**Four-wheel-drive smart robot car kit**

**Who and why**
- Schools and home learners from age ten. Our programming lessons run on a bare controller; learners want something that drives.

**What it must do**
- Drive at 0.5 m/s or more on a level floor, down to the end of the charge.
- Turn on the spot on vinyl, wood and rubber matting.
- Follow a black tape line 19 mm wide.
- Find walls and cartons from 5 cm to 3 m with a panning ultrasonic head that covers 180° and sweeps across in 0.5 s.
- Obey our infrared handset and a phone.
- Run 1.5 hours on a charge, at 7 W average.

**Building and use**
- The learner builds it with a screwdriver, hex keys and small spanners. No solder, no glue.
- No lead may fit a socket where it does damage.
- One switch cuts all power.

**Must fit**
- Storage tray: 270 x 170 x 150 mm, with cable loops and the head at any angle.
- Mass: 0.9 kg at most.
- Controller of Uno R3 format, 68.6 x 53.3 mm, with its standard headers; the lessons depend on it.
- Supply: 7.4 V from our protected 18650 cells (18.6 x 68.8 mm, 3.7 V, 2.2 Ah). They come out without tools for our separate charger.
- Dry indoor rooms.

**Business**
- 10,000 kits a year.
- Factory cost: 30 euros.
- We mould small plastic parts and populate circuit boards. Our presses take nothing longer than 120 mm, and there is no money for larger ones.
- Bench labour is short: the factory delivers sub-assemblies, the learner does the rest.

# The design

**What the floor asks of the wheels**

1. **Load case.** Straight driving is easy; turning on the spot is the hard case. I take the full 0.9 kg (8.8 N) and a friction of 0.8 on matting.

2. **Four fixed wheels, steered by running the sides at different speeds.** A steered axle needs a linkage and cannot turn on the spot. The wheelbase is 88 mm and the track 126 mm; a short base means less scrub. The scrub moment is 0.8 x 8.8 N x 44 mm = 0.31 N m. Shared by four wheels at 63 mm, that is 1.2 N each, or 0.042 N m at a 34 mm radius.

3. **One gearmotor per wheel.** One motor per side would need 0.084 N m, above the 0.08 N m at which this size of gearmotor stalls on 6 V. Four alike also share one set of moulds. Each gives 0.03 N m lastingly and, behind the driver with all four stalled, about 0.05. Turns are therefore moves of seconds, and on matting the rear wheels need all of it.

**Fitting 48 to 1 beside a wheel**

4. **The motor lies along the car, and a crown gear turns the drive through 90°.** Two crosswise motors, 37.8 mm long with their shafts, would leave 17 mm of the 92.8 mm across the gearboxes for two gear trains. The gears of one train alone are 11.8 mm deep.

5. **Ratio.** A size 130 motor runs at about 9,600 rpm on 5 V. The stages 24/8 x 36/9 x 28/16 x 32/14 make 48, so the wheel does 200 rpm and the car 0.71 m/s. All gears but the motor pinion sit on two axes 11.25 mm apart: a 2 mm steel pin and the output shaft.

6. **Materials.** Gears and shaft are acetal, running greased; the case is two ABS halves. The cells at the tail put an estimated 60% of the weight on the rear, 2.7 N per wheel. In a turn the shaft bends at its flats by 2.7 N x 16 mm + 2.1 N x 34 mm = 115 N mm, about 11 MPa.

7. **Wheels.** A natural rubber tyre is stretched 3% over an ABS rim. The rim pushes onto the shaft's 3.7 mm flats by hand; crush ribs grip it with an estimated 45 N.

**Two decks around four motors**

8. **Two decks, 40 mm apart on six brass standoffs.** On a single deck the 68.6 x 53.3 mm controller would fill the 56 mm between front and rear gearboxes. Two cells side by side, 37 mm wide, could not pass the ends of the motor screws, which leave 33 mm. The motor driver goes below, where its heat sink leaves 11.4 mm to the upper deck. Controller, cells and head go on top, within reach.

9. **Decks of 4 mm acrylic, laser-cut.** At 237 mm they are too long for the presses, and cutting needs no tool. That suits the cost aim. Aluminium sheet would put bare metal 1 mm under the driver's live pins.

10. **Motor blocks of 5 mm aluminium, sawn and tapped.** The axle stands 12.1 mm above the deck so that the lower motor nut clears it by 0.17 mm while it turns. Screw play can take 0.1 mm of that, so the height of the block's holes still needs a tolerance.

**Seeing the line and the wall**

11. **Three reflective sensors under the nose, 15.5 mm apart.** That is less than the 19 mm tape, so the line cannot hide between two. They end 4.3 mm above the floor.

12. **A micro servo pans the ultrasonic module.** At 500°/s a 180° sweep takes 0.36 s. The head weighs about 15 g; even with all of it 25 mm out, reaching that speed in the 0.14 s to spare takes 0.0006 N m, so 0.06 N m is ample. The servo is sunk through the deck, which keeps the head 11.5 mm lower than standing it on top.

**Power that survives a learner**

13. **Two cells in series in a moulded box.** They hold 2 x 3.7 V x 2.2 Ah = 16.3 Wh. The lid unclips by a pinch; the switch and the leads' solder joints stay under a screwed cover.

14. **Two fused branches on a shield board.** Four stalled motors draw 3.2 A. The resettable motor fuse holds 1.6 A and is sure to open from 2.8 A, below the 3 A of the supply plugs. The logic has its own 1.1 A fuse, and a step-down converter feeds servo and sensors. Marks won't stop a ten-year-old from reversing the cells, which would feed the driver backwards, so a transistor ahead of both fuses blocks them. At 7 W and 6.0 V, or 1.2 A, its 0.03 ohm takes 0.04 V; a diode would take about 0.4 V.

15. **One plug series per danger.** The battery has a 3.96 mm pitch plug, the driver supply 2.5 mm, the motors 2.0 mm. Signal plugs differ in their number of ways. A servo's usual plug can go on reversed, so the servo has a keyed three-way plug of the 2.5 mm series, a size no other lead uses; it is ordered with that plug on its lead, as bench labour is short. With one series throughout, the supply lead would fit a motor socket and short the cells through the driver.

**Making**

- Moulded: gearbox halves, gears, shafts, straps, rims, horn, sensor holder, battery box, lid and cover. At 10,000 to 40,000 of each a year the moulds pay; walls get draft, and most parts open without slides.
- Tyres: pressed in rubber.
- Decks and servo plate: laser-cut, so flat with through holes only.
- Battery contacts: stamped brass, nickel plated. Springs: coiled steel.
- Heat sink: cut from an extruded profile.
- Four boards: FR4, etched, then populated in house.
- Bought: motors, servo, ultrasonic and radio modules, infrared receiver, cells, switch, sockets, standoffs, screws.

**Cables**

- Each motor pair is tied to its strap, because learners unplug by pulling; I allow 10 N.
- Leads between decks pass a 20 mm hole, which takes the six-way plug (18 mm across its corners).
- The sensor lead has a loop behind the head for panning.

**Assembly and service**

1. Factory: gearmotors, boards with their heat sink, and the wired battery box.
2. Learner: driver, gearmotors, line board and standoffs onto the lower deck; plug in the leads.
3. Controller, shield, radio, battery box and servo onto the upper deck; screw it down and plug in.
4. Turn the servo by hand to mid-travel; fit horn, holder and sensor.
5. Push on the wheels, insert the cells, clip on the lid.

To change a gearmotor, take off the upper deck, unplug its lead and undo two screws from below; it then lifts out.

**Check against the brief**

- Speed 0.5 m/s: met on a fresh charge. Near its end, at 6.0 V, transistor and driver leave about 4.16 V, or 0.59 m/s before wiring and rolling losses, which may take most of that margin: to be tested. If it falls short, the L298N must give way to a driver that drops less.
- Turning on the spot: at 0.8 kg and friction 0.5 it takes 0.023 N m on average and 0.028 at the rear, too near the lasting 0.03 to be shown on a guessed friction: to be tested. On matting it takes 0.037 on average and 0.045 at the rear, close to stall, and at 0.9 kg 0.05, which is stall: not met, even for seconds, until a driver with less drop, and a fuse and supply plugs to suit, are worked out.
- 19 mm line: spacing suits it; thresholds to be tested.
- Obstacles: met by the module's rating of 2 cm to 4 m, 180° and 0.36 s. The beam starts 105 mm up, so low objects close by can be missed; the buyer has to say how low the cartons are, and the head may have to come down.
- Phone: the shield has a socket for the radio, an HC-06, which serves Android phones but not iPhones: whether that is enough is a question for the buyer, and if not, a Bluetooth Low Energy module must replace it; range to be tested. Handset: the shield has an infrared receiver, its lens up, for the usual carrier of 38 kHz; our handset's carrier is to be confirmed and the range tested.
- Run time 1.5 h at 7 W: met, 16.3 / 7 = 2.3 h.
- Hand tools only: met, though the M1.6 sensor nuts are fiddly.
- Safe plugs: met for battery, driver, motor, line, sensor and servo leads.
- One switch: met for the cells, so for the wheels. The controller has no power jack, as a lead there would feed the servo and sensors past the switch. Missed for a lead in its USB socket, which still feeds the controller; for the buyer to decide: may USB go on feeding the controller with the switch off, so that the lessons on a bare controller still run? If not, those lessons need another supply, which has still to be worked out and isn't in the model.
- Size, 270 x 170 x 150 mm: met, 245 mm with the head sweeping, 152 wide, about 132 to the cable loop.
- Dry indoor rooms: met, as open boards need no sealing there.
- Mass: about 0.8 kg by estimate, to be weighed.
- Controller format; cells out without tools: met.
- Longest moulding 120 mm: met, 91.5.
- Cost: not costed; the parts list must be priced against the 30 euros before release. Shared gearmotors, flat decks without tooling and motors without encoders serve it.

Trade-offs: without encoders the car drifts from a straight line; screw play allows 1.3° of toe; the nose clears only 4.3 mm; only moulded marks warn against a reversed cell, and with one reversed the car stays dead and gives no sign why.

design.py (build123d, millimetres) builds the pieces and their assembly, and ends with product, the parts list, where each made piece names the folder of its shop programs. Its other words: bodies: what moves as one, the first standing still; joins: how the copies of a body hold; joints: a tree, each at 0 in the pose drawn; holds_by: the pair that keeps a setting, or hand, or load; stops: copies that meet at the end of a range; couples: gears, screws, belts and cables; rolls: how it runs on the floor; cables: drawn only; order: each copy with the way it comes from, and how far; show: about six seconds of the product at work; along: threaded on before the wire is fixed; yearly: how many are made in a year; spec: the ratings, loads, sizes and flows of such a product; drives: what moves each axis; tools: tool points with their payload. Part 1 of 3:

FILE: design.py
"""Four-wheel-drive teaching robot car: two acrylic decks, four geared motors and a panning ultrasonic head."""

from functools import cache
from math import acos, cos, pi, radians, sin, tan

from build123d import *


DRAFT = 1  # degrees, on moulded walls
PIN_DRAFT = 0.6  # degrees, on ribs and in bores
M3_CLEAR, M3_CLOSE, M2_CLEAR, M16_CLEAR = 3.4, 3.2, 2.2, 1.8
MARK_DEPTH = 0.1  # of the round marks on mouldings
TAP_D, TAP_CLEAR, TAP_PILOT, TAP_SINK = 1.7, 1.9, 1.35, 3.5  # the small tapping screws and their holes

# Chassis. The nose points to -y, so the robot's left is +x.
AXLE_Z, AXLE_Y, AXLE_RISE = 34, 44, 12.1  # the rise lets the lower motor nuts turn clear of the deck
DECK_T, STANDOFF_L, HEX_AF = 4, 40, 4.7
STANDOFF_THREAD, STANDOFF_DRILL = 7.5, 10
FLOOR_Z = AXLE_Z - AXLE_RISE  # top of the lower deck
BELLY_Z = FLOOR_Z - DECK_T
CEILING_Z = FLOOR_Z + STANDOFF_L
ROOF_Z = CEILING_Z + DECK_T  # top of the upper deck
NOSE_Y, EAR_Y, EAR_X, WAIST_X, TAB_W = 118.5, 78.5, 65.5, 47, 10
TAB_X, TIP_R, CORNER_R = 65, 0.6, 2
STANDOFFS = [(side * x, y) for x, y in ((53, -84), (56, 0), (56, 84)) for side in (1, -1)]
CABLE_HOLE_Y, CABLE_HOLE_D = 58, 20
CORNERS = {"front left": (1, -1), "front right": (-1, -1), "rear left": (1, 1), "rear right": (-1, 1)}

# Gearbox: origin on the output shaft, x toward the motor, z outboard
GEARBOX_X = 37
CASE_END, CASE_FACE, CASE_HALF_H, CASE_HALF_W, CASE_R = -11.3, 25, 11.2, 9.4, 4.5
CASE_WALL, BULKHEAD = 1.2, 1.4
CASE_FLOOR = CASE_HALF_W - CASE_WALL
COLLAR_END, COLLAR_HALF_W = 36, 8.7
HOOK_X, HOOK_L, HOOK_W, HOOK_H = 29.5, 3.5, 5, 1.2
LUG_END, LUG_HOLE_X, LUG_W, LUG_T = -16, -13.5, 5.2, 1.25
MOUNT_X, MOUNT_PITCH = 20, 17.5
MOUNTS = [(MOUNT_X, side * MOUNT_PITCH / 2) for side in (1, -1)]
CASE_SCREWS, CASE_SCREW_SEAT = [(22.4, side * 5.3) for side in (1, -1)], 7.9
RECESS_WALL = 0.9  # round and under the case screws' heads, inside the cover
PEGS, PEG_D, PEG_L = [(x, side * y) for x, y in ((-8.2, 8.2), (7, 9.4), (23.2, 9.2)) for side in (1, -1)], 1.5, 2
SHAFT_D, JOURNAL_D, SHAFT_FLATS, SHAFT_L, FLAT_L, SHAFT_CORE = 5.4, 5.55, 3.7, 37, 8.5, 1.9
PIN_X, PIN_D, PIN_L, PIN_FOOT = 11.25, 2, 18, -8.1
RUN_PLAY, END_PLAY, PRESS = 0.15, 0.1, 0.04

# Greased gears as (teeth, profile shift, tip radius): 24/8 x 36/9 x 28/16 x 32/14 = 48
MODULE, PRESSURE_ANGLE, BACKLASH, DEDENDUM = 0.5, radians(20), 0.1, 1.4
MOTOR_PINION, CROWN_TEETH = (8, 0.3, 2.55), 24
CROWN_PINION, IDLER_WHEEL = (9, 0.4, 2.9), (36, -0.35, 9.35)
IDLER_PINION, LAY_WHEEL = (16, 0.4, 4.7), (28, 0.15, 7.6)
LAY_PINION, OUTPUT_WHEEL = (14, 0, 3.95), (32, -0.45, 8.25)
# Their levels across the case, as (underside, top of the wheel, top of the pinion)
CROWN_Z, IDLER_Z, LAY_Z, OUTPUT_Z = (-3.9, -2.7, 2.9), (-1.3, 0.5, 4.7), (3, 4.55, 7.9), (4.95, 7.85)
CROWN_R, CROWN_RING, CROWN_TIP_Z = 7, (5.85, 6.85), -1.8

# Size 130 motor: origin on its front face, the shaft toward +z, the tags toward +y
MOTOR_D, MOTOR_FLATS, CAN_L, MOTOR_L, MOTOR_SHAFT_D = 20, 15, 20.5, 25, 2
CAN_WALL, NOSE_D, NOSE_L, SHAFT_OUT = 0.5, 6, 1.6, 9.5
TAIL_D, TAIL_L, TAG_X, TAG_Y, TAG_Z = 9.6, 2.3, 5.8, 9.2, -22
ROTOR_D, COMMUTATOR_D = 12.6, 4
PINION_X, PINION_FACE, PINION_L = CASE_FACE - SHAFT_OUT, 5, 6.8  # the pinion is pressed on until the shaft's end meets the anvil, flush
STRAP_T, STRAP_W, STRAP_RING_D, STRAP_TIP, STRAP_TIP_W = 1, 8.4, 15, 27.2, 10.6
STRAP_STRETCH = 0.3
STRAP_MARKS = ((6.2, 0, 1.5), (0, 6.9, 3.2))  # y, z and diameter of each pair
TIE_X, TIE_Z, TIE_W, TIE_T = 41, -9.8, 2.5, 0.8

# Motor block
BLOCK_T, BLOCK_W, BLOCK_H, BLOCK_R = 5, 14, 23.5, 0.5
BLOCK_PITCH, BLOCK_THREAD, BLOCK_DRILL = 9, 7.5, 10
BLOCK_X = GEARBOX_X - CASE_HALF_W - BLOCK_T / 2
BLOCK_SCREWS = [(sx * BLOCK_X, sy * (AXLE_Y + MOUNT_X + k * BLOCK_PITCH / 2)) for sx, sy in CORNERS.values() for k in (1, -1)]

# Wheel: origin in its middle, z outboard
WHEEL_X, TYRE_W, TREAD_H, CROWN_ARC_R = 63, 26, 0.8, 32
TREAD_COUNT, TREAD_ARC, TREAD_ROWS = 30, 8.7, ((1.4, 3.6), (5.3, 7.5), (9, 12.2))
SEAM_W, SEAM_H = 0.8, 0.25  # the fine rib round the middle of the tread
TYRE_WALL, BEAD_Z, BEAD_STRETCH, TREAD_FLARE = 2, 10.6, 0.8, 0.6
RIM_R, RIM_WALL = 26, 1.5
BEAD_RIB_H, SPOKES, SPOKE_Z, HUB_D, HUB_END = 1.5, 5, (5.4, 11.6), 9, -15.5
HUB_PRESS, HUB_LEAD, CRUSH_H, CRUSH_W, CRUSH_PITCH = 0.01, 0.4, 0.04, 0.5, 2.4  # a light fit and four crush ribs grip with about 45 N
HUB_PLAY = 0.04  # over the flats, between the ribs
SPOKE_CHANNEL = ((10.8, 4.7), (23.2, 2.2))  # radius and half width at each end

# Servo, its plate and the head
SERVO_Y, PLATE_T, PLATE_X, PLATE_L = -91, 3, (-22, 9), 42
PLATE_SCREWS = [(-18, SERVO_Y + k * 15) for k in (-1, 0, 1)]
SERVO_W, SERVO_L, SERVO_EARS, SERVO_HOLES, EAR_T = 11.8, 22.5, 32.3, 28, 2.5
SERVO_DOWN, SERVO_UP, SERVO_CAP = 14.5, 6.8, 10.8  # from the ears' underside
SERVO_OFFSET, SPLINE_D, SPLINE_TEETH, SPLINE_H = 5.3, 4.8, 20, 3.2
SERVO_CASE_SCREWS = [(i * 4.3, j * 9.6) for i in (-1, 1) for j in (-1, 1)]
LEAD_RELIEF_W, LEAD_RELIEF = 5, 1.7  # in the plate, for the servo's lead
SERVO_Z, PAN_Y = ROOF_Z + PLATE_T, SERVO_Y - SERVO_OFFSET
HEAD_Z = SERVO_Z + SERVO_CAP + 4.7  # the holder's lower edge; the head's pieces are drawn from here
HORN_HUB_D, HORN_DROP = 7.2, 4.2
HORN_PITCH, HORN_ARM_T, SHELF_Z, SHELF_T, SHELF_BACK = 21, 1.5, 3.5, 1.6, 6
GUSSET_X, GUSSET_T, GUSSET_TOP, GUSSET_BACK = 14, 1.2, 19, 5
HOLDER_W, HOLDER_H, NECK_W, NECK_H, WINDOW_W, WINDOW_Z = 50, 33, 32, 9, 16, (5.5, 20)
HOLDER_FACE, HOLDER_T, HOLDER_BOSS = -6.2, 2, 2
SONAR_Z, SONAR_W, SONAR_H, CAN_PITCH, CAN_D, CAN_H = 20.5, 45, 20, 25.5, 16, 12
SONAR_HOLES = [(i * 41.4 / 2, j * 17 / 2) for i in (-1, 1) for j in (-1, 1)]
SONAR_PINS_Y = -8.6

# Boards: all four are drawn from the middle of the car, the line board turned over about y
PCB_T, PCB_HOLE, SPACER_H, SPACER_D, HEADER_PITCH, XH_PITCH = 1.6, 3.2, 3, 7, 2.54, 2.5
FEMALE_H, MALE_H, XH_H, XH_FLOOR, PLUG_TOP = 8.5, 2.5, 7, 2, 9.8
PIN_SQUARE, CONTACT_GRIP = 0.64, 0.02  # header pins, and by how much a contact is narrower
PIN_TAIL, PIN_HOLE = 3, 1  # solder tails, from the part's seat, and their holes
XH_BACK, XH_ELBOW = 3.4, 2.2  # JST XH: from the pins to the back wall, and from the housing to the bend of angled pins
VH_PITCH, VH_POST, VH_HOLE, VH_W, VH_Y, VH_BASE, VH_TOP = 3.96, 1.14, 1.7, 7.86, (-4.8, 2), 3.2, 16.5  # JST VH, for the battery
PH_PITCH, PH_PIN, PH_W, PH_Y, PH_H = 2, 0.5, 5.9, (-2.8, 1.7), 6  # JST PH, for the motors, so that their leads and the supply's cannot be swapped
PH_WALL, PH_FLOOR, PH_KEY, PH_TOP = 0.5, 1.2, 1, 8
UNO_CORNER = (28.5, 15.3)


def uno(x, y):
    """A point of the Uno R3 standard, on the car."""
    return round(UNO_CORNER[0] - x, 2), round(UNO_CORNER[1] - y, 2)


def uno_outline(start):
    return [uno(*p) for p in ((start, 0), (66.04, 0), (66.04, 2.54), (68.58, 5.08), (68.58, 38.1), (66.04, 40.64), (66.04, 51.82), (64.52, 53.34), (start, 53.34))]


CONTROLLER_OUTLINE, SHIELD_OUTLINE = uno_outline(0), uno_outline(5)
CONTROLLER_SCREWS = [uno(13.97, 2.54), uno(66.04, 7.62), uno(66.04, 35.56)]  # Uno R3 holes
CONTROLLER_HOLES = [*CONTROLLER_SCREWS, uno(15.24, 50.8)]
UNO_HEADERS = {"high": (10, uno(30.23, 50.8)), "low": (8, uno(54.61, 50.8)), "power": (8, uno(36.83, 2.54)), "analog": (6, uno(57.15, 2.54))}  # Uno R3 headers
USB_AT = uno(-6.5, 38.1)  # the middle of its mouth
USB_L, USB_W, USB_H = 16.3, 12, 10.8
USB_LUGS, USB_LUG_HOLE = (10.3, 12.04), 2.33  # its solder holes
CONTROLLER_Z = ROOF_Z + SPACER_H
SHIELD_Z = CONTROLLER_Z + PCB_T + FEMALE_H + MALE_H
# JST XH sockets as (ways, middle of the pins, angle)
SHIELD_SOCKETS = {"supply": (2, (6, -15), 0), "driver": (6, (-22, -15), 0), "line": (5, (-16.5, -27), 0), "sonar": (4, (1, -27), 0), "servo": (3, (-31, -27), 0)}
BATTERY_SOCKET = (10, 5.5)
RESET_AT, LAMP_AT, LAMP_HOLE = uno(6.2, 49.6), (21, -12.5), 0.9  # the lamp's leads come down beside the USB socket, 2 clear of its shell
RADIO_SOCKET, RADIO_SOCKET_H, RADIO_L, RADIO_W = (-36.5, 0.5), 10.5, 37, 16
RECEIVER_AT, GUARD_AT = (12, -24), (18.5, 4)  # the infrared receiver's leads, and the transistor that blocks reversed cells
DRIVER_X, DRIVER_Y, DRIVER_Z = 22, (-22, 30), FLOOR_Z + SPACER_H
DRIVER_HOLES = [(side * 18.5, y) for y in (-18.5, 26.5) for side in (1, -1)]
DRIVER_SOCKETS = {"supply": (2, (-9.6, -18.5), 0), "signal": (6, (5, -18.5), 0)}
MOTOR_SOCKETS = {name: ((sx * 18.2, -5.3 + sy * 4.5), sx * 90) for name, (sx, sy) in CORNERS.items()}  # JST PH, as (middle of the pins, angle)
BRIDGE_BACK_Y, BRIDGE_HOLE_Z = 19.1, 17.8  # the back of the L298N's tab and its hole
BRIDGE_ROWS, BRIDGE_PITCH, BRIDGE_TAIL = (-9.58, -4.5), 1.27, 3.6
SINK_W, SINK_H, SINK_BASE, SINK_FIN, SINK_FINS, SINK_FIN_L, SINK_WING = 23.2, 24, 3, 1.3, (2.8, 6.9, 10.95), 8, 3.5
SINK_PINS = [(side * SINK_FINS[1], SINK_BASE / 2) for side in (1, -1)]  # two solder pins fix the sink to the board
SINK_PIN_D, SINK_PIN_L, SINK_PIN_GRIP, SINK_PIN_DRILL, SINK_PIN_HOLE = 1.3, 8, 4.5, 1.25, 1.5
LINE_X, LINE_Y, POST_L, POST_STUD = 22.8, (-111, -71.3), 5, 6
POST_THREAD, POST_DRILL, POST_RUN_OUT = 3.8, 4.55, 1.1
POST_SCREW_L = DECK_T + 3
LINE_POSTS = [(side * 20.3, y) for y in (-108, -83) for side in (1, -1)]
LINE_Z, LINE_SENSORS, TRIMMER_AT = BELLY_Z - POST_L, [(k * 15.5, -90) for k in (-1, 0, 1)], (0, -106.5)
TRIMMER_PINS = [(-2.5, -2.5), (2.5, -2.5), (0, 2.5)]
LINE_SOCKET_Y, SENSOR_PEG_PITCH, SENSOR_PEG_HOLE = -80.5, 3.8, 2.5

# Battery box: origin in the middle of its underside. The cells lie under a lid that unclips; the switch and the solder joints under a cover that stays on.
BOX_Y, BOX_L, BOX_H, BOX_WALL, BOX_R = 83, 91.5, 20.6, 1.5, 2
BOX_W, SEAM_X, SEAM_GAP, LID_RIB_H, LID_RIB_T = 46, 35, 0.15, 1.6, 1.2
CELL_D, CELL_L, CELL_Y, CELL_Z = 18.6, 68.8, 9.9, 11  # 18650 cells with their protection boards
BAY_X, PARTITION_H, CRADLES_X = (-40.2, 35.6), 18.5, (-14, 14)
POLE_X, POLE_L, POLE_W, POLE_DEPTH = 24, 6, 1.2, 0.4  # plus and minus in the floor of each bay
SCALLOP_W, SCALLOP_Z, SCALLOP_R = 22, 7.5, 7  # a finger reaches each cell through its wall
CATCH_W, CATCH_Z, CATCH_BITE, CATCH_PLAY = 12, 4.6, 0.6, 0.1  # the window under each scallop
LATCH_T, LATCH_OUTLINE = 1.2, ((12.5, 0), (11.9, -11), (5, -15.5), (4.8, -18.4))  # half widths down the lid's two latches
CONTACT_T, CONTACT_W, CONTACT_H, CONTACT_NECK, CLIP_GAP = 0.4, 10, 16.7, 2.5, 1.4
TAG_W, TAG_H, TAG_TAIL, TAG_HOLE_D, TAG_HOLE_END = 4, 6, 4.4, 1.3, 1.6
LINK_W, LINK_TAG_W = 2 * CELL_Y + CONTACT_W, 12
PIP_D, PIP_H = 4.4, 0.6  # it meets a cell's cap, flat or raised, or centres a spring
BARB_W, BARB_H, BARB_Z, BARB_PLAY = 3, 0.7, (3.35, 5.2), 0.15  # on the partitions; each holds a contact down by its window
BARB_WINDOW = (BARB_W + 2 * BARB_PLAY, BARB_Z[1] - BARB_Z[0] + 2 * BARB_PLAY)
CONTACT_SEATS = [(BAY_X[0] - BOX_WALL / 2, 0, LINK_TAG_W), *[(BAY_X[1] + BOX_WALL / 2, s * CELL_Y, TAG_W) for s in (1, -1)]]
SPRING_D, SPRING_WIRE, SPRING_FREE, SPRING_COILS = 7.2, 0.7, 10.8, 4
SPRING_L = BAY_X[1] - BAY_X[0] - 2 * CONTACT_T - PIP_H - CELL_L
BOX_SCREWS, COVER_SCREWS = [(side * 25, 0) for side in (1, -1)], [(42.2, side * 19.4) for side in (1, -1)]
GATE_WELL_D, GATE_WELL = 5, 0.6  # takes the gate's stub, under the box and in the lid's end
COVER_PAD, COVER_SINK, BOSS_HALF = 0.9, 1.4, 1.7
COVER_PAD_D, COVER_PAD_PLAY = 5.2, 0.2  # the pads under the cover's screws wall in their heads, and sit in seats in the box's corners
BOSS_CORES, BOSS_CORE_D, BOSS_CORE_H = [(42.9, side * 20.1) for side in (1, -1)], 3, 10
SWITCH_X, SWITCH_SIZE, SWITCH_THROW = 40.6, (6.7, 12.7, 6.4), 2.2  # SS-12D06
KNOB_W, KNOB_H, SWITCH_PITCH, SWITCH_PIN_L = 3.9, 4, 4.7, 4.5  # the knob stands 2.5 proud of the cover
SWITCH_Z = BOX_H - SWITCH_SIZE[2] - 0.05
LEAD_EXIT_Y, LEAD_EXIT_W, LEAD_EXIT_H = -14.3, 3.8, 6.4
LEAD_TIE_AT, LEAD_TIE_TURN = (40.6, -11.2, 4.1), -35
WIRE_D, POWER_WIRE_D = 1.3, 1.6

ON_FLOOR = (Align.CENTER, Align.CENTER, Align.MIN)
CUT = Mode.SUBTRACT


def slab(x0, x1, y0, y1, z0, z1, mode=Mode.ADD):
    with Locations(((x0 + x1) / 2, (y0 + y1) / 2, (z0 + z1) / 2)):
        Box(abs(x1 - x0), abs(y1 - y0), abs(z1 - z0), mode=mode)


def rounds(points, d, z0, z1, draft=0, mode=Mode.ADD):
    """Round posts or holes, d across at z0, that narrow by the draft toward z1."""
    height = abs(z1 - z0)
    with Locations(*[Location((x, y, z0), (0 if z1 > z0 else 180, 0, 0)) for x, y in points]):
        if draft:
            Cone(d / 2, d / 2 - height * tan(radians(draft)), height, align=ON_FLOOR, mode=mode)
        else:
            Cylinder(d / 2, height, align=ON_FLOOR, mode=mode)


def pad(x0, x1, y0, y1, z0, z1, draft=PIN_DRAFT, r=0, mode=Mode.ADD):
    """A rectangular rib or pocket, of these sizes at z0, that narrows by the draft toward z1."""
    lean = abs(z1 - z0) * tan(radians(draft))
    z, grow, way = (z0, 0, 1) if draft >= 0 else (z1, -2 * lean, -1)
    with BuildSketch(Plane.XY.offset(z)) as outline:
        with Locations(((x0 + x1) / 2, (y0 + y1) / 2)):
            size = abs(x1 - x0) + grow, abs(y1 - y0) + grow
            RectangleRounded(*size, r) if r else Rectangle(*size)
    extrude(outline.sketch, way * (z1 - z0), taper=abs(draft), mode=mode)


def prism(points, plane, amount, both=False, mode=Mode.ADD):
    with BuildSketch(plane) as outline:
        with BuildLine():
            Polyline(*points, close=True)
        make_face()
    extrude(outline.sketch, amount, dir=plane.z_dir, both=both, mode=mode)


def turned(points, mode=Mode.ADD):
    """A section of (radius, z) points, revolved about z."""
    with BuildSketch(Plane.XZ) as section:
        with BuildLine():
            Polyline(*points, close=True)
        make_face()
    revolve(section.sketch, Axis.Z, mode=mode)


def double_d(d, flats, plane):
    with BuildSketch(plane) as outline:
        Circle(d / 2)
        Rectangle(2 * d, flats, mode=Mode.INTERSECT)
    return outline.sketch


def hexagon(af, z0, z1):
    """A hexagon with both ends chamfered down to its flats."""
    with BuildSketch(Plane.XY.offset(z0)) as outline:
        RegularPolygon(af / 2, 6, major_radius=False)
    extrude(outline.sketch, z1 - z0)
    face, rise = af / 2 - 0.05, 0.1 * af
    turned([(0, z0), (face, z0), (face + rise, z0 + rise), (face + rise, z1 - rise), (face, z1), (0, z1)], Mode.INTERSECT)


def polar(r, angle):
    return r * cos(angle), r * sin(angle)


def in_row(ways, pitch):
    return [(k - (ways - 1) / 2) * pitch for k in range(ways)]


CENTRE = [(0, 0)]


# ---------------------------------------------------------------- decks

def deck_outline(holes):
    with BuildSketch() as outline:
        with BuildLine():
            for s in (1, -1):
                Polyline((s * EAR_X, -EAR_Y), (s * WAIST_X, -EAR_Y), (s * WAIST_X, -TAB_W / 2), (s * (TAB_X - TAB_W / 2), -TAB_W / 2))
                ThreePointArc((s * (TAB_X - TAB_W / 2), -TAB_W / 2), (s * TAB_X, 0), (s * (TAB_X - TAB_W / 2), TAB_W / 2))
                Polyline((s * (TAB_X - TAB_W / 2), TAB_W / 2), (s * WAIST_X, TAB_W / 2), (s * WAIST_X, EAR_Y), (s * EAR_X, EAR_Y))
                ThreePointArc((EAR_X, s * EAR_Y), (0, s * NOSE_Y), (-EAR_X, s * EAR_Y))
        make_face()
        fillet([v for v in outline.vertices() if abs(abs(v.X) - WAIST_X) < 0.01], CORNER_R)
        fillet([v for v in outline.vertices() if abs(abs(v.X) - EAR_X) < 0.01], TIP_R)
        with Locations(*STANDOFFS, *holes):
            Circle(M3_CLEAR / 2, mode=CUT)
        with Locations((0, CABLE_HOLE_Y), (0, -CABLE_HOLE_Y)):
            Circle(CABLE_HOLE_D / 2, mode=CUT)
    return outline.sketch


def make_lower_deck():
    with BuildPart() as deck:
        extrude(deck_outline([*DRIVER_HOLES, *LINE_POSTS]), DECK_T, dir=(0, 0, 1))
        rounds(BLOCK_SCREWS, M3_CLOSE, 0, DECK_T, mode=CUT)  # close holes, as these screws set the wheels straight
    return deck.part


def make_upper_deck():
    with BuildPart() as deck:
        extrude(deck_outline([*PLATE_SCREWS, *CONTROLLER_SCREWS, *[(x, BOX_Y + y) for x, y in BOX_SCREWS]]), DECK_T, dir=(0, 0, 1))
        with BuildSketch() as opening:  # for the servo and the nuts under its ears
            with Locations((0, SERVO_Y)):
                Rectangle(SERVO_W + 2, SERVO_L + 2)
                Rectangle(8, SERVO_HOLES + 8)
            fillet(opening.vertices(), 1)
        extrude(amount=DECK_T, mode=CUT)
    return deck.part


def make_servo_plate():
    with BuildPart() as plate:
        with BuildSketch():
            with Locations((sum(PLATE_X) / 2, 0)):
                RectangleRounded(PLATE_X[1] - PLATE_X[0], PLATE_L, 1.5)
            RectangleRounded(SERVO_W + 0.6, SERVO_L + 0.6, 0.6, mode=CUT)
            with Locations(*[(x, y - SERVO_Y) for x, y in PLATE_SCREWS]):
                Circle(M3_CLEAR / 2, mode=CUT)
            with Locations((0, SERVO_HOLES / 2)):
                Circle(M2_CLEAR / 2, mode=CUT)
            with Locations((0, -SERVO_L / 2)):  # the lead passes here as the servo goes in; the front screw's hole opens into it
                RectangleRounded(LEAD_RELIEF_W, 2 * LEAD_RELIEF, 0.6, mode=CUT)
                SlotCenterToCenter(SERVO_HOLES - SERVO_L, M2_CLEAR, rotation=90, mode=CUT)
        extrude(amount=PLATE_T)
    return plate.part


def tapped_m3(z, way, thread, drill):
    """A blind M3 hole on the z axis, with its countersink and the drill's point."""
    turned([(r, z + way * depth) for r, depth in ((0, 0), (1.7, 0), (1.5, 0.2), (1.5, thread), (1.25, thread), (1.25, drill), (0, drill + 0.45))], CUT)


def make_deck_standoff():
    with BuildPart() as standoff:
        hexagon(HEX_AF, 0, STANDOFF_L)
        tapped_m3(0, 1, STANDOFF_THREAD, STANDOFF_DRILL)
        tapped_m3(STANDOFF_L, -1, STANDOFF_THREAD, STANDOFF_DRILL)
    return standoff.part


def make_line_post():
    with BuildPart() as post:
        hexagon(HEX_AF, 0, POST_L)
        turned([(0, 0), (1.5, 0), (1.5, 0.4 - POST_STUD), (1.1, -POST_STUD), (0, -POST_STUD)])  # M3 stud, whose thread runs out inside the board
        tapped_m3(POST_L, -1, POST_THREAD, POST_DRILL)
    return post.part


def make_motor_block():
    """Stands on z = 0, its thickness along x."""
    with BuildPart() as block:
        pad(-BLOCK_T / 2, BLOCK_T / 2, -BLOCK_W / 2, BLOCK_W / 2, 0, BLOCK_H, 0, r=BLOCK_R)
        with BuildSketch(Plane.YZ):
            with Locations(*[(0, AXLE_RISE + y) for _, y in MOUNTS]):
                Circle(M3_CLOSE / 2)
        extrude(amount=BLOCK_T, both=True, mode=CUT)
        feet = [(0, y) for y in in_row(2, BLOCK_PITCH)]
        rounds(feet, 2.5, 0, BLOCK_DRILL, mode=CUT)
        rounds(feet, 3, 0, BLOCK_THREAD, mode=CUT)
    return block.part


def make_board_spacer():
    with BuildPart() as spacer:
        rounds(CENTRE, SPACER_D, 0, SPACER_H)
        rounds(CENTRE, M3_CLEAR, 0, SPACER_H, mode=CUT)
    return spacer.part


# ---------------------------------------------------------------- gearbox

def involute(angle):
    return tan(angle) - angle


def half_tooth(gear, r):
    """Half the angle that a tooth takes up at radius r."""
    teeth, shift, _ = gear
    pitch_r = MODULE * teeth / 2
    thick = MODULE * (pi / 2 + 2 * shift * tan(PRESSURE_ANGLE)) - BACKLASH / 2
    return thick / (2 * pitch_r) + involute(PRESSURE_ANGLE) - involute(acos(min(pitch_r * cos(PRESSURE_ANGLE) / r, 1)))


def gear_outline(gear, z, on_pin=False):
    """Involute teeth. A gear on the output shaft points a tooth at the pin, one on the pin a gap at the shaft."""
    teeth, shift, tip_r = gear
    root_r = MODULE * (teeth / 2 - DEDENDUM + shift)
    foot_r = max(MODULE * teeth / 2 * cos(PRESSURE_ANGLE), root_r)
    with BuildSketch(Plane.XY.offset(z)) as outline:
        with BuildLine():
            for k in range(teeth):
                middle = 2 * pi * k / teeth + on_pin * (pi + pi / teeth)
                at = lambda r, side, turn=0: polar(r, middle + turn + side * half_tooth(gear, r))
                for side in (-1, 1):
                    ThreePointArc(*[at(r, side) for r in (foot_r, (foot_r + tip_r) / 2, tip_r)])
                    if foot_r > root_r:
                        Line(at(root_r, side), at(foot_r, side))
                Line(at(tip_r, -1), at(tip_r, 1))
                Line(at(root_r, 1), at(root_r, -1, 2 * pi / teeth))
        make_face()
    return outline.sketch


def toothed(gear, z0, z1, on_pin=False):
    extrude(gear_outline(gear, z0, on_pin), z1 - z0, dir=(0, 0, 1))


def bore(d, z0, z1, lead=0.3):
    """A through bore with a lead-in at z0."""
    way = 1 if z1 > z0 else -1
    turned([(0, z0), (d / 2 + lead, z0), (d / 2, z0 + way * lead), (d / 2, z1), (0, z1)], CUT)


def make_motor_pinion():
    with BuildPart() as pinion:
        toothed(MOTOR_PINION, 0, PINION_FACE)
        rounds(CENTRE, 3.6, PINION_FACE, PINION_L)
        bore(MOTOR_SHAFT_D - PRESS, PINION_L, 0, 0.2)
    return pinion.part


def crown_tooth_section(r):
    """At each radius a crown tooth is the rack tooth that the motor pinion rolls out there."""
    roll_r = r * MOTOR_PINION[0] / CROWN_TEETH
    slope = tan(acos(MODULE * MOTOR_PINION[0] / 2 * cos(PRESSURE_ANGLE) / roll_r))
    half = roll_r * (pi / MOTOR_PINION[0] - half_tooth(MOTOR_PINION, roll_r)) - BACKLASH / 2
    flank = [(half - (z + roll_r) * slope, z) for z in (CROWN_Z[1], CROWN_TIP_Z)]
    with BuildSketch(Plane.YZ.offset(r)) as section:
        Polygon(*flank, *[(-y, z) for y, z in flank[::-1]], align=None)
    return section.sketch


def make_crown_gear():
    with BuildPart() as tooth:
        loft([crown_tooth_section(r) for r in CROWN_RING], ruled=True)
    with BuildPart() as gear:
        rounds(CENTRE, 2 * CROWN_R, *CROWN_Z[:2])
        with PolarLocations(0, CROWN_TEETH, start_angle=180 / CROWN_TEETH):
            add(tooth.part)
        toothed(CROWN_PINION, *CROWN_Z[1:], on_pin=True)
        bore(PIN_D + RUN_PLAY, CROWN_Z[0], CROWN_Z[2])
    return gear.part


def make_idler_gear():
    with BuildPart() as gear:
        toothed(IDLER_WHEEL, *IDLER_Z[:2])
        toothed(IDLER_PINION, *IDLER_Z[1:])
        bore(JOURNAL_D + RUN_PLAY, IDLER_Z[0], IDLER_Z[2])
    return gear.part


def make_lay_gear():
    with BuildPart() as gear:
        toothed(LAY_WHEEL, *LAY_Z[:2], on_pin=True)
        toothed(LAY_PINION, *LAY_Z[1:], on_pin=True)
        bore(PIN_D + RUN_PLAY, LAY_Z[0], LAY_Z[2])
    return gear.part


def make_output_shaft():
    end, r = SHAFT_L / 2, SHAFT_D / 2
    with BuildPart() as shaft:
        turned([(0, -end), (r - 0.4, -end), (r, 0.4 - end), (r, FLAT_L - end), (JOURNAL_D / 2, IDLER_Z[0] - END_PLAY), (JOURNAL_D / 2, CASE_HALF_W),
                (r, end - FLAT_L), (r, end - 0.4), (r - 0.4, end), (0, end)])
        for s in (1, -1):  # the flats of a TT wheel shaft, 3.7 across
            for side in (1, -1):
                flat = [(SHAFT_FLATS / 2, end - FLAT_L), (r + 1, end - FLAT_L), (r + 1, end), (SHAFT_FLATS / 2 - 0.3, end), (SHAFT_FLATS / 2, end - 0.4)]
                prism([(side * y, s * z) for y, z in flat], Plane.YZ, r, both=True, mode=CUT)
        rounds(CENTRE, 7, IDLER_Z[2] + END_PLAY, CASE_FLOOR - END_PLAY)  # thrust collars
        toothed(OUTPUT_WHEEL, *OUTPUT_Z)
        for s in (1, -1):
            rounds(CENTRE, SHAFT_CORE, s * end, 0, PIN_DRAFT, CUT)
    return shaft.part


def case_outline(inset, face):
    with BuildSketch() as outline:
        with Locations((CASE_END + inset, 0)):
            Rectangle(face - CASE_END - inset, 2 * (CASE_HALF_H - inset), align=(Align.MIN, Align.CENTER))
        fillet(outline.vertices().group_by(Axis.X)[0], CASE_R - inset)
    return outline.sketch


def case_half(s):
    """What both halves of the gearbox share; s is the side of the parting that the half lies on."""
    with BuildPart() as room:
        extrude(case_outline(CASE_WALL, CASE_FACE - BULKHEAD), s * CASE_FLOOR, taper=DRAFT)
        for points, d in ((MOUNTS, 5.2), (CASE_SCREWS, 3.8), (PEGS[:4], 3.4)):
            rounds(points, d, 0, s * CASE_FLOOR, -PIN_DRAFT, CUT)
        for side in (1, -1):
            pad(MOUNT_X + 0.8, CASE_FACE, side * 4.8, side * CASE_HALF_H, 0, s * CASE_FLOOR, -PIN_DRAFT, mode=CUT)
        if s > 0:
            rounds(CASE_SCREWS, TAP_SINK + 2 * RECESS_WALL, CASE_FLOOR, CASE_SCREW_SEAT - RECESS_WALL, DRAFT, CUT)
    with BuildPart() as pocket:  # for the motor
        extrude(double_d(MOTOR_D + 0.1, MOTOR_FLATS + 0.1, Plane.YZ.offset(CASE_FACE - 1)), COLLAR_END - CASE_FACE + 1)
        split(bisect_by=Plane((CASE_FACE, 0, s * MOTOR_FLATS / 2), z_dir=(1, 0, -s * tan(radians(PIN_DRAFT)))))
    with BuildPart() as half:
        extrude(double_d(2 * CASE_HALF_H - 0.1, 2 * COLLAR_HALF_W, Plane.YZ.offset(CASE_FACE - 1)), COLLAR_END - CASE_FACE + 1)
        split(bisect_by=Plane.XY, keep=Keep.TOP if s > 0 else Keep.BOTTOM)
        extrude(case_outline(0, CASE_FACE), s * CASE_HALF_W, taper=DRAFT)
        pad(LUG_END, CASE_END + 1, -LUG_W / 2, LUG_W / 2, 0, s * LUG_T, DRAFT, r=0.8)
        prism([(HOOK_X, s * COLLAR_HALF_W), (HOOK_X, s * (COLLAR_HALF_W + HOOK_H)), (HOOK_X + 1, s * (COLLAR_HALF_W + HOOK_H)), (HOOK_X + HOOK_L, s * COLLAR_HALF_W)], Plane.XZ, HOOK_W / 2, both=True)
        add(room.part, mode=CUT)
        add(pocket.part, mode=CUT)
        with Locations(Plane.YZ.offset(CASE_FACE - BULKHEAD)):
            Cylinder(NOSE_D / 2 + 0.05, 2 * BULKHEAD + 1, mode=CUT)
        lean = COLLAR_HALF_W * tan(radians(DRAFT))
        prism([(COLLAR_END, 0), (COLLAR_END - lean, s * COLLAR_HALF_W), (COLLAR_END, s * COLLAR_HALF_W)], Plane.XZ, CASE_HALF_H, both=True, mode=CUT)
        rounds([(LUG_HOLE_X, 0)], 2.6, 0, s * LUG_T, mode=CUT)
        rounds(MOUNTS, 3.3, 0, s * CASE_HALF_W, PIN_DRAFT, CUT)
    return half.part


def make_gearbox_case():
    """The inboard half, with the pegs and the long bearing."""
    with BuildPart() as case:
        add(case_half(-1))
        rounds(CENTRE, 8, -CASE_FLOOR, IDLER_Z[0] - END_PLAY, PIN_DRAFT)
        rounds([(PIN_X, 0)], 4.4, -CASE_FLOOR, CROWN_Z[0] - END_PLAY, DRAFT)
        rounds(PEGS, PEG_D, 0, PEG_L, 2)
        rounds(CENTRE, SHAFT_D + RUN_PLAY, -CASE_HALF_W, IDLER_Z[0] - END_PLAY, -PIN_DRAFT, CUT)
        rounds([(PIN_X, 0)], PIN_D + 0.03, PIN_FOOT, CROWN_Z[0] - END_PLAY, -PIN_DRAFT, CUT)
        rounds(CASE_SCREWS, TAP_PILOT + 0.05, 0, 1 - CASE_FLOOR, PIN_DRAFT, CUT)
    return case.part


def make_gearbox_cover():
    """The outboard half, with the pip that holds the gear pin."""
    with BuildPart() as cover:
        add(case_half(1))
        rounds([(PIN_X, 0)], 4.4, CASE_FLOOR, LAY_Z[2] + END_PLAY)
        rounds([(PIN_X, 0)], 4.2, CASE_HALF_W, CASE_HALF_W + 1.6, 3)
        rounds([(PIN_X, 0)], PIN_D + 0.07, LAY_Z[2] + END_PLAY, PIN_FOOT + PIN_L + END_PLAY, mode=CUT)
        rounds([(PIN_X, 0)], PIN_D + 0.7, LAY_Z[2] + END_PLAY, LAY_Z[2] + END_PLAY + 0.5, 45, CUT)
        bore(JOURNAL_D + RUN_PLAY, CASE_FLOOR, CASE_HALF_W, 0.2)
        rounds(PEGS[2:4], PEG_D + 0.1, 0, PEG_L + 0.6, 1, CUT)  # the middle pair locates
        rounds(PEGS[:2] + PEGS[4:], PEG_D + 0.25, 0, PEG_L + 0.6, 1, CUT)
        rounds(CASE_SCREWS, TAP_CLEAR, CASE_SCREW_SEAT, 0, -PIN_DRAFT, CUT)
        rounds(CASE_SCREWS, TAP_SINK, CASE_HALF_W, CASE_SCREW_SEAT, DRAFT, CUT)
    return cover.part


def make_motor_strap():
    """Unstretched, in the gearbox's frame: a ring on the motor's end cap and two legs that hook on the collar."""
    back, lean = CASE_FACE + MOTOR_L, 0.25
    inside = [(STRAP_TIP, COLLAR_HALF_W + 0.1), (back, COLLAR_HALF_W + 0.1 - lean)]
    outside = [(STRAP_TIP, inside[0][1] + STRAP_T), (back + STRAP_T, inside[1][1] + STRAP_T)]
    with BuildPart() as blank:
        prism([(STRAP_TIP, -STRAP_TIP_W / 2), (back + STRAP_T, -STRAP_W / 2), (back + STRAP_T, STRAP_W / 2), (STRAP_TIP, STRAP_TIP_W / 2)], Plane.XY, 11, both=True)
        with Locations(Plane.YZ.offset(back - 1)):
            Cylinder(STRAP_RING_D / 2, STRAP_T + 1, align=ON_FLOOR)
    with BuildPart() as strap:
        with BuildSketch(Plane.XZ) as side:
            Polygon(*[(x, -z) for x, z in outside], *outside[::-1], *inside, *[(x, -z) for x, z in inside[::-1]], align=None)
            fillet(side.vertices().group_by(Axis.X)[-1], 2 + STRAP_T)
            fillet([v for v in side.vertices() if abs(v.X - back) < 0.01], 2)
        extrude(amount=STRAP_RING_D, both=True)
        add(blank.part, mode=Mode.INTERSECT)
        with Locations(Plane.YZ.offset(back)):
            Cylinder(TAIL_D / 2 + 0.2, 4, mode=CUT)
        slab(HOOK_X + STRAP_STRETCH, HOOK_X + HOOK_L + 1, -HOOK_W / 2 - 0.2, HOOK_W / 2 + 0.2, -11, 11, CUT)
        with BuildSketch(Plane.YZ.offset(back + STRAP_T)):
            for y, z, d in STRAP_MARKS:
                with Locations((y, z), (-y, -z)):
                    Circle(d / 2)
        extrude(amount=-MARK_DEPTH, mode=CUT)
    return strap.part


def make_motor_can():
    with BuildPart() as can:
        extrude(double_d(MOTOR_D, MOTOR_FLATS, Plane.XY), -CAN_L)
        fillet(can.edges().group_by(Axis.Z)[-1], 0.7)
        rounds(CENTRE, NOSE_D, 0, NOSE_L)
        extrude(double_d(MOTOR_D - 2 * CAN_WALL, MOTOR_FLATS - 2 * CAN_WALL, Plane.XY.offset(-CAN_WALL)), -CAN_L, mode=CUT)
        rounds(CENTRE, MOTOR_SHAFT_D + 0.06, -CAN_WALL, NOSE_L, mode=CUT)
        for s in (1, -1):  # the tabs that hold the end cap
            slab(s * 9.2, s * 9.8, -1, 1, -CAN_L + 0.5, -CAN_L - 2)
    return can.part


def make_motor_magnet():
    with BuildPart() as magnet:
        with BuildSketch(Plane.XY.offset(-3.5)):
            Circle(MOTOR_D / 2 - CAN_WALL)
            Circle(ROTOR_D / 2 + 0.4, mode=CUT)
            with Locations((8, 0)):
                Rectangle(9, 11, mode=Mode.INTERSECT)
        extrude(amount=-12)
        slab(9.15, 10, -1.2, 1.2, -15, -16, CUT)
    return magnet.part


def make_motor_brush():
    """Leaf brush and solder tag in one, flat in its own plane."""
    r = COMMUTATOR_D / 2 + 0.03
    with BuildPart() as brush:
        prism([(r, -1), (r + 0.4, -1), (r + 0.4, 1.5), (TAG_X + 0.8, 4), (TAG_X + 0.8, TAG_Y), (TAG_X - 0.8, TAG_Y), (TAG_X - 0.8, 4), (r, 1.8)], Plane.XY, 0.2, both=True)
        rounds([(TAG_X, TAG_Y - 0.8)], 0.8, -1, 1, mode=CUT)
    return brush.part


BRUSHES = [Pos(0, 0, TAG_Z) * Rot(0, turn, 0) for turn in (0, 180)]


def make_motor_end_cap():
    brush = make_motor_brush()
    with BuildPart() as cap:
        extrude(double_d(MOTOR_D, MOTOR_FLATS, Plane.XY.offset(-CAN_L)), CAN_L - MOTOR_L)
        fillet(cap.edges().group_by(Axis.Z)[0], 1.5)
        rounds(CENTRE, TAIL_D, -MOTOR_L, -MOTOR_L - TAIL_L)
        slab(-5, 5, -TAIL_D / 2, 1.1 - TAIL_D / 2, -MOTOR_L, -MOTOR_L - TAIL_L, CUT)
        slab(-2.4, 2.4, 2.3, 3.2, -MOTOR_L - TAIL_L + 1.5, -MOTOR_L - TAIL_L, CUT)
        slab(-0.5, 0.5, 3.2, 4.2, -MOTOR_L - TAIL_L + 1.5, -MOTOR_L - TAIL_L, CUT)
        rounds(CENTRE, 3.8, -MOTOR_L - TAIL_L, -MOTOR_L - TAIL_L + 0.3, mode=CUT)
        extrude(double_d(MOTOR_D - 4, MOTOR_FLATS - 2.4, Plane.XY.offset(-CAN_L)), -3.2, mode=CUT)
        rounds(CENTRE, MOTOR_SHAFT_D + 0.06, -CAN_L, -MOTOR_L - TAIL_L, mode=CUT)
        for s in (1, -1):
            slab(s * 9.2, s * 11, -1.8, 1.8, -CAN_L, -MOTOR_L, CUT)
        with Locations(*BRUSHES):
            add(brush, mode=CUT)
    return cap.part


def make_motor_rotor():
    with BuildPart() as rotor:
        turned([(0, SHAFT_OUT), (0.7, SHAFT_OUT), (1, SHAFT_OUT - 0.3), (1, -0.7), (1.8, -0.7), (1.8, -19), (COMMUTATOR_D / 2, -19), (COMMUTATOR_D / 2, -23.5),
                (1, -23.5), (1, -MOTOR_L - TAIL_L - 0.8), (0.8, -MOTOR_L - TAIL_L - 1), (0, -MOTOR_L - TAIL_L - 1)])
        with Locations((0, 0, SHAFT_OUT - 1)):  # straight knurl under the pinion
            with PolarLocations(MOTOR_SHAFT_D / 2, 12):
                Box(0.14, 0.14, 4, rotation=(0, 0, 45), align=(Align.CENTER, Align.CENTER, Align.MAX), mode=CUT)
        with BuildSketch(Plane.XY.offset(-5.5)):  # three laminated poles
            Circle(ROTOR_D / 2)
            Circle(ROTOR_D / 2 - 1, mode=CUT)
            with PolarLocations(ROTOR_D / 2 - 0.5, 3, start_angle=60):
                Rectangle(3, 2, mode=CUT)
        extrude(amount=-8)
        with Locations((0, 0, -9.5)):  # their windings
            with PolarLocations(3.45, 3):
                Box(4.1, 4.4, 12)
    return rotor.part


def drawn_tie(width, height, r):
    """A cable tie drawn tight round a bundle that runs along x, its head toward +y."""
    with BuildPart() as tie:
        with BuildSketch(Plane.YZ):
            RectangleRounded(width + 2 * TIE_T, height + 2 * TIE_T, r + TIE_T)
            RectangleRounded(width, height, r, mode=CUT)
        extrude(amount=TIE_W / 2, both=True)
        slab(-2.1, 2.1, width / 2 + 0.1, width / 2 + 3.2, -height / 2 - 1.8, 2 - height / 2)
        slab(-1.1, 1.1, width / 2 + 3.2, width / 2 + 4.7, -height / 2, TIE_T - height / 2)
    return tie.part


def make_cable_tie():
    """Round the strap's inboard leg and the two motor leads."""
    return drawn_tie(9.6, STRAP_T + WIRE_D + 0.1, 0.3)


def make_lead_tie():
    """Round the two battery leads; too big for their notch, it takes a pull off the solder joints"""
    return drawn_tie(2 * POWER_WIRE_D + 0.05, POWER_WIRE_D, 0.7)


# ---------------------------------------------------------------- wheels

def make_wheel_rim():
    edge, low, top = TYRE_W / 2, *SPOKE_Z
    rib = [(RIM_R, BEAD_Z - 1.7), (RIM_R + BEAD_RIB_H, BEAD_Z - 1.45), (RIM_R + BEAD_RIB_H, BEAD_Z - 0.3), (RIM_R, BEAD_Z - 0.05)]
    with BuildPart() as rim:
        with BuildSketch(Plane.XY.offset(low)):
            Polygon(*[polar(r, 2 * pi * k / SPOKES + turn) for k in range(SPOKES) for r, turn in ((25.3, -0.14), (25.3, 0.14), (11.6, pi / SPOKES))], align=None)
        extrude(amount=top - low)
        draft(rim.faces().filter_by(Axis.Z, reverse=True), Plane.XY.offset(low), 2)
        fillet([e for e in rim.edges() if Vector(e.center().X, e.center().Y).length < 13], 2)
        fillet([e for e in rim.edges().group_by(Axis.Z)[-1] if Vector(e.center().X, e.center().Y).length < 22], 0.6)
        with BuildSketch(Plane.XY.offset(low)):  # the spokes are channels
            with PolarLocations(0, SPOKES):
                Polygon(*[(r, s * w) for s in (-1, 1) for r, w in SPOKE_CHANNEL[::-s]], align=None)
        extrude(amount=top - low - RIM_WALL, taper=2, mode=CUT)
        turned([(4.9, low + RIM_WALL), (8.6, low + RIM_WALL), (9.2, top), (0, top), (0, top - 1), (4.2, top - 1), (4.7, top - 1.5)], CUT)
        with Locations((0, 0, top)):
            with PolarLocations(17.5, SPOKES):
                Cylinder(0.8, 0.8, mode=CUT)
        turned([(RIM_R - 1.2, -edge), (RIM_R, -edge), *[(r, -z) for r, z in rib[::-1]], *rib, (RIM_R, edge), (RIM_R - 1.3, edge), (RIM_R - RIM_WALL, low)])
        rounds(CENTRE, HUB_D, HUB_END, low, -PIN_DRAFT)
        seat = GEARBOX_X + SHAFT_L / 2 - WHEEL_X
        extrude(double_d(SHAFT_D - HUB_PRESS, SHAFT_FLATS + HUB_PLAY, Plane.XY.offset(HUB_END)), seat - HUB_END, mode=CUT)  # socket for the TT shaft
        rounds(CENTRE, SHAFT_D + 2 * HUB_LEAD, HUB_END, HUB_END + 1.5 * HUB_LEAD, 45, CUT)
        flat, crest = (SHAFT_FLATS + HUB_PLAY) / 2, SHAFT_FLATS / 2 - CRUSH_H
        crush_rib = [(flat, HUB_END + 1), (flat, seat), (crest, seat), (crest, HUB_END + 2)]
        for x in in_row(2, CRUSH_PITCH):
            for s in (1, -1):
                prism([(s * y, z) for y, z in crush_rib], Plane.YZ.offset(x), CRUSH_W / 2, both=True)
        rounds(CENTRE, 3.5, seat, top - 1 - RIM_WALL, PIN_DRAFT, CUT)
    return rim.part


def make_tyre():
    """Unstretched: its beads are smaller than the rim that they grip."""
    crown = lambda z, depth: (AXLE_Z - CROWN_ARC_R + ((CROWN_ARC_R - depth) ** 2 - z * z) ** 0.5, z)
    edge, shoulder = TYRE_W / 2, TREAD_ROWS[-1][1] - 0.2
    with BuildPart() as blocks:
        with BuildSketch(Plane.XZ):
            for z0, z1 in [(s * a, s * b) for a, b in TREAD_ROWS for s in (1, -1)]:
                flare = TREAD_FLARE if z1 > z0 else -TREAD_FLARE
                with BuildLine():
                    ThreePointArc(crown(z0, 0), crown((z0 + z1) / 2, 0), crown(z1, 0))
                    Polyline(crown(z1, 0), crown(z1 + flare / 2, 1.5), crown(z0 - flare, 1.5), crown(z0, 0))
                make_face()
        revolve(axis=Axis.Z, revolution_arc=TREAD_ARC)
    with BuildPart() as tyre:
        with BuildSketch(Plane.XZ):
            with BuildLine():
                ThreePointArc(*[crown(z, TREAD_H) for z in (-shoulder, 0, shoulder)])
                ThreePointArc(*[crown(z, TREAD_H + TYRE_WALL) for z in (-BEAD_Z, 0, BEAD_Z)])
                for s in (1, -1):
                    ThreePointArc(crown(s * shoulder, TREAD_H), (30.2, s * (edge - 0.25)), (29.2, s * edge))
                    Polyline((29.2, s * edge), (RIM_R - BEAD_STRETCH, s * (edge - 0.3)), (RIM_R - BEAD_STRETCH, s * BEAD_Z), crown(s * BEAD_Z, TREAD_H + TYRE_WALL))
            make_face()
        revolve(axis=Axis.Z)
        band = AXLE_Z - TREAD_H
        turned([(band - SEAM_H, -SEAM_W / 2), (band + SEAM_H, -SEAM_W / 4), (band + SEAM_H, SEAM_W / 4), (band - SEAM_H, SEAM_W / 2)])
        with PolarLocations(0, TREAD_COUNT, start_angle=1.5):
            add(blocks.part)
    return tyre.part


# ---------------------------------------------------------------- servo and head

def spline_outline(d, z):
    """The 20-tooth spline of an SG90 servo."""
    with BuildSketch(Plane.XY.offset(z)) as outline:
        Polygon(*[polar(d / 2 - 0.2 * (k % 2), k * pi / SPLINE_TEETH) for k in range(2 * SPLINE_TEETH)], align=None)
    return outline.sketch

def make_servo_case():
    w, l, shaft = SERVO_W / 2, SERVO_L / 2, [(0, -SERVO_OFFSET)]
    with BuildPart() as case:
        pad(-w, w, -l, l, -SERVO_DOWN, SERVO_UP, 0, r=0.8)
        for z in (4 - SERVO_DOWN, -1.5):  # seams of the three shells
            slab(-w - 1, w + 1, -l - 1, l + 1, z, z + 0.2, CUT)
            pad(0.2 - w, w - 0.2, 0.2 - l, l - 0.2, z, z + 0.2, 0, r=0.6)
        pad(-w, w, -SERVO_EARS / 2, SERVO_EARS / 2, 0, EAR_T, 0, r=0.8)
        rounds(shaft, SERVO_W - 0.4, SERVO_UP, SERVO_CAP)
        rounds([(0, 1)], 5.6, SERVO_UP, SERVO_CAP)
        fillet(case.edges().group_by(Axis.Z)[-1], 0.5)
        for s in (1, -1):
            rounds([(0, s * SERVO_HOLES / 2)], M2_CLEAR, 0, EAR_T, mode=CUT)
            slab(-0.55, 0.55, s * SERVO_HOLES / 2, s * SERVO_EARS, 0, EAR_T, CUT)
        rounds(shaft, SPLINE_D + 0.3, SERVO_CAP, SERVO_UP + 2, mode=CUT)
        rounds(shaft, 9.4, SERVO_UP + 2.5, SERVO_UP - 0.7, mode=CUT)
        slab(-2.2, 2.2, -l, 1.5 - l, 0.8 - SERVO_DOWN, 2.4 - SERVO_DOWN, CUT)  # lead outlet
        rounds(SERVO_CASE_SCREWS, 1, -SERVO_DOWN, 0, mode=CUT)
    return case.part


def make_servo_output():
    """Output gear and spline; z = 0 at the top of the case."""
    with BuildPart() as output:
        rounds(CENTRE, 9, SERVO_UP - 0.6 - SERVO_CAP, SERVO_UP + 2.4 - SERVO_CAP)
        rounds(CENTRE, SPLINE_D + 0.2, SERVO_UP - SERVO_CAP, 0.2)
        extrude(spline_outline(SPLINE_D, 0.2), SPLINE_H - 0.2)
        rounds(CENTRE, TAP_PILOT, SPLINE_H, SPLINE_H - 5.5, mode=CUT)
    return output.part


SPLINE_TOP = SERVO_Z + SERVO_CAP + SPLINE_H - HEAD_Z
HORN_SCREWS = [(x, 0) for x in in_row(2, HORN_PITCH)]


def make_servo_horn():
    with BuildPart() as horn:
        with BuildSketch():
            SlotCenterToCenter(HORN_PITCH, 4.4)
        extrude(amount=HORN_ARM_T, taper=DRAFT)
        rounds(CENTRE, HORN_HUB_D, 0, -HORN_DROP, DRAFT)
        rounds(CENTRE, HORN_HUB_D, 0, SHELF_Z + 1, DRAFT)
        rounds(HORN_SCREWS, 4, HORN_ARM_T, SHELF_Z, DRAFT)
        extrude(spline_outline(SPLINE_D, SPLINE_TOP), -HORN_DROP, mode=CUT)
        rounds(CENTRE, SPLINE_D + 0.6, -HORN_DROP, 0.6 - HORN_DROP, 45, CUT)
        rounds(CENTRE, TAP_CLEAR, SPLINE_TOP, 0, mode=CUT)
        rounds(CENTRE, 4.2, 0, SHELF_Z + 1, -DRAFT, CUT)
        rounds(HORN_SCREWS, TAP_PILOT, 0, SHELF_Z, mode=CUT)
    return horn.part


def make_sensor_holder():
    back, bosses = HOLDER_FACE + HOLDER_T, [(x, SONAR_Z + z) for x, z in SONAR_HOLES]
    lean = -back * tan(radians(PIN_DRAFT))
    behind, foot = Plane(origin=(0, back, 0), x_dir=(-1, 0, 0), z_dir=(0, 1, 0)), SHELF_Z + SHELF_T / 2
    with BuildPart() as gussets:
        with BuildSketch(behind):
            with Locations((-GUSSET_X, 0), (GUSSET_X, 0)):
                Rectangle(GUSSET_T, GUSSET_TOP + 1, align=(Align.CENTER, Align.MIN))
        extrude(amount=GUSSET_BACK + 1, taper=PIN_DRAFT)
        prism([(back, foot), (back + GUSSET_BACK, foot), (back, GUSSET_TOP)], Plane.YZ, NECK_W, both=True, mode=Mode.INTERSECT)
    with BuildPart() as holder:
        with BuildSketch(Plane.XZ.offset(-back)) as face:
            half = [(NECK_W / 2, 0), (NECK_W / 2, NECK_H), (HOLDER_W / 2, NECK_H), (HOLDER_W / 2, HOLDER_H)]
            Polygon(*half, *[(-x, z) for x, z in half[::-1]], align=None)
            fillet(face.vertices(), 1.2)
            with Locations((0, sum(WINDOW_Z) / 2)):
                RectangleRounded(WINDOW_W, WINDOW_Z[1] - WINDOW_Z[0], 1.6, mode=CUT)
        extrude(amount=HOLDER_T)
        chamfer(holder.faces().sort_by(Axis.Y)[0].outer_wire().edges(), 0.4)
        with Locations(Plane.XZ.offset(-HOLDER_FACE) * Pos(0, WINDOW_Z[0] / 2)):
            Cylinder(1.5, 2 * MARK_DEPTH, mode=CUT)
        with BuildSketch(Plane.XZ.offset(-HOLDER_FACE)):
            with Locations(*bosses):
                Circle(2.2)
        extrude(amount=HOLDER_BOSS, taper=2)
        with BuildSketch(behind):  # a bridge over the horn
            with Locations((0, 0.5)):
                Rectangle(NECK_W - 1.5, SHELF_Z + SHELF_T + lean - 0.5, align=(Align.CENTER, Align.MIN))
            Rectangle(NECK_W - 1.5 - 2 * SHELF_T, 2 * (SHELF_Z - lean), mode=CUT)
        extrude(amount=SHELF_BACK - back, taper=PIN_DRAFT)
        add(gussets.part)
        rounds(CENTRE, HORN_HUB_D + 0.1, 0, WINDOW_Z[0], mode=CUT)
        rounds(HORN_SCREWS, TAP_CLEAR, 0, WINDOW_Z[0], mode=CUT)
        with BuildSketch(Plane.XZ):
            with Locations(*bosses):
                Circle(M16_CLEAR / 2)
        extrude(amount=HOLDER_BOSS - HOLDER_FACE, mode=CUT)
    return holder.part


def make_sonar_board():
    """The HC-SR04's board, its face toward +z, with its three chips behind."""
    with BuildPart() as board:
        Box(SONAR_W, SONAR_H, PCB_T, align=ON_FLOOR)
        rounds(SONAR_HOLES, M16_CLEAR, 0, PCB_T, mode=CUT)
        for x in (-14, 0, 14):
            slab(x - 2, x + 2, -2, 7, -1.5, 0)
    return board.part


def make_sonar_pin():
    """A pin's end in its solder fillet."""
    with BuildPart() as pin:
        turned([(0, 0), (0.85, 0), (0.35, 0.8), (0.35, 1.3), (0, 1.3)])
    return pin.part


def make_sonar_can():
    r = CAN_D / 2
    with BuildPart() as can:
        turned([(0, 0), (r, 0), (r, CAN_H), (r - 1.7, CAN_H), (r - 1.7, CAN_H - 0.4), (r - 0.4, CAN_H - 0.4), (r - 0.4, 2), (0, 2)])
        fillet(can.edges().group_by(Axis.Z)[-1].sort_by(SortBy.RADIUS)[-1], 0.5)
    return can.part


def make_sonar_cone():
    with BuildPart() as cone:
        turned([(0, 2), (4.5, 2), (4.5, 6), (0.8, 6), (0.8, 7), (3.5, 9), (3.3, 9.1), (0, 7.3)])
    return cone.part


def make_sonar_mesh():
    with BuildPart() as mesh:
        with BuildSketch(Plane.XY.offset(CAN_H - 0.7)):
            Circle(CAN_D / 2 - 0.4)
            with Locations(*[(x, y) for x in in_row(13, 0.9) for y in in_row(13, 0.9) if x * x + y * y < 34]):
                Rectangle(0.72, 0.72, mode=CUT)
        extrude(amount=0.3)
    return mesh.part


def make_sonar_crystal():
    with BuildPart() as crystal:
        with BuildSketch():
            SlotOverall(10.6, 4.4)
        extrude(amount=0.6)
        with BuildSketch():
            SlotOverall(9.8, 3.6)
        extrude(amount=3.5)
        fillet(crystal.edges().group_by(Axis.Z)[-1], 0.5)
    return crystal.part


# ---------------------------------------------------------------- boards and what plugs into them

def bare_board(outline, holes, r=0.8):
    with BuildPart() as board:
        with BuildSketch() as shape:
            with BuildLine():
                Polyline(*outline, close=True)
            make_face()
            fillet(shape.vertices(), r)
            for hole in holes:
                with Locations(hole):
                    Circle(PCB_HOLE / 2, mode=CUT)
        extrude(amount=PCB_T, dir=(0, 0, 1))
    return board.part


def pin_row(ways, at, pitch=HEADER_PITCH, along_y=False):
    return [(at[0], at[1] + k) if along_y else (at[0] + k, at[1]) for k in in_row(ways, pitch)]


UNO_PINS = [pin for ways, at in UNO_HEADERS.values() for pin in pin_row(ways, at)]
BRIDGE_PINS = [(x, BRIDGE_ROWS[k % 2]) for k, x in enumerate(in_row(15, BRIDGE_PITCH))]


def make_controller_board():
    with BuildPart() as board:
        add(bare_board(CONTROLLER_OUTLINE, CONTROLLER_HOLES))
        rounds(UNO_PINS, PIN_HOLE, 0, PCB_T, mode=CUT)
        with BuildSketch():
            with Locations(*[(USB_AT[0] - USB_LUGS[0], USB_AT[1] + y) for y in in_row(2, USB_LUGS[1])]):
                Circle(USB_LUG_HOLE / 2)
        extrude(amount=PCB_T, mode=CUT)
    return board.part


def make_shield_board():
    with BuildPart() as board:
        add(bare_board(SHIELD_OUTLINE, []))
        rounds([*UNO_PINS, *pin_row(6, RADIO_SOCKET, along_y=True)], PIN_HOLE, 0, PCB_T, mode=CUT)
        rounds([*pin_row(2, LAMP_AT, along_y=True), *pin_row(3, RECEIVER_AT, along_y=True)], LAMP_HOLE, 0, PCB_T, mode=CUT)
        rounds(pin_row(2, BATTERY_SOCKET, VH_PITCH), VH_HOLE, 0, PCB_T, mode=CUT)
    return board.part


def make_driver_board():
    with BuildPart() as board:
        add(bare_board([(s * DRIVER_X, y) for s in (1, -1) for y in DRIVER_Y[::s]], DRIVER_HOLES))
        for pins, d in ((BRIDGE_PINS, PIN_HOLE), (SINK_PINS, SINK_PIN_HOLE)):
            rounds([(x, BRIDGE_BACK_Y + y) for x, y in pins], d, 0, PCB_T, mode=CUT)
    return board.part


def make_line_board():
    with BuildPart() as board:
        add(bare_board([(s * LINE_X, y) for s in (1, -1) for y in LINE_Y[::s]], LINE_POSTS))
        rounds([(x, y + k) for x, y in LINE_SENSORS for k in in_row(2, SENSOR_PEG_PITCH)], SENSOR_PEG_HOLE, 0, PCB_T, mode=CUT)
        rounds([(TRIMMER_AT[0] + x, TRIMMER_AT[1] + y) for x, y in TRIMMER_PINS], PIN_HOLE, 0, PCB_T, mode=CUT)
    return board.part
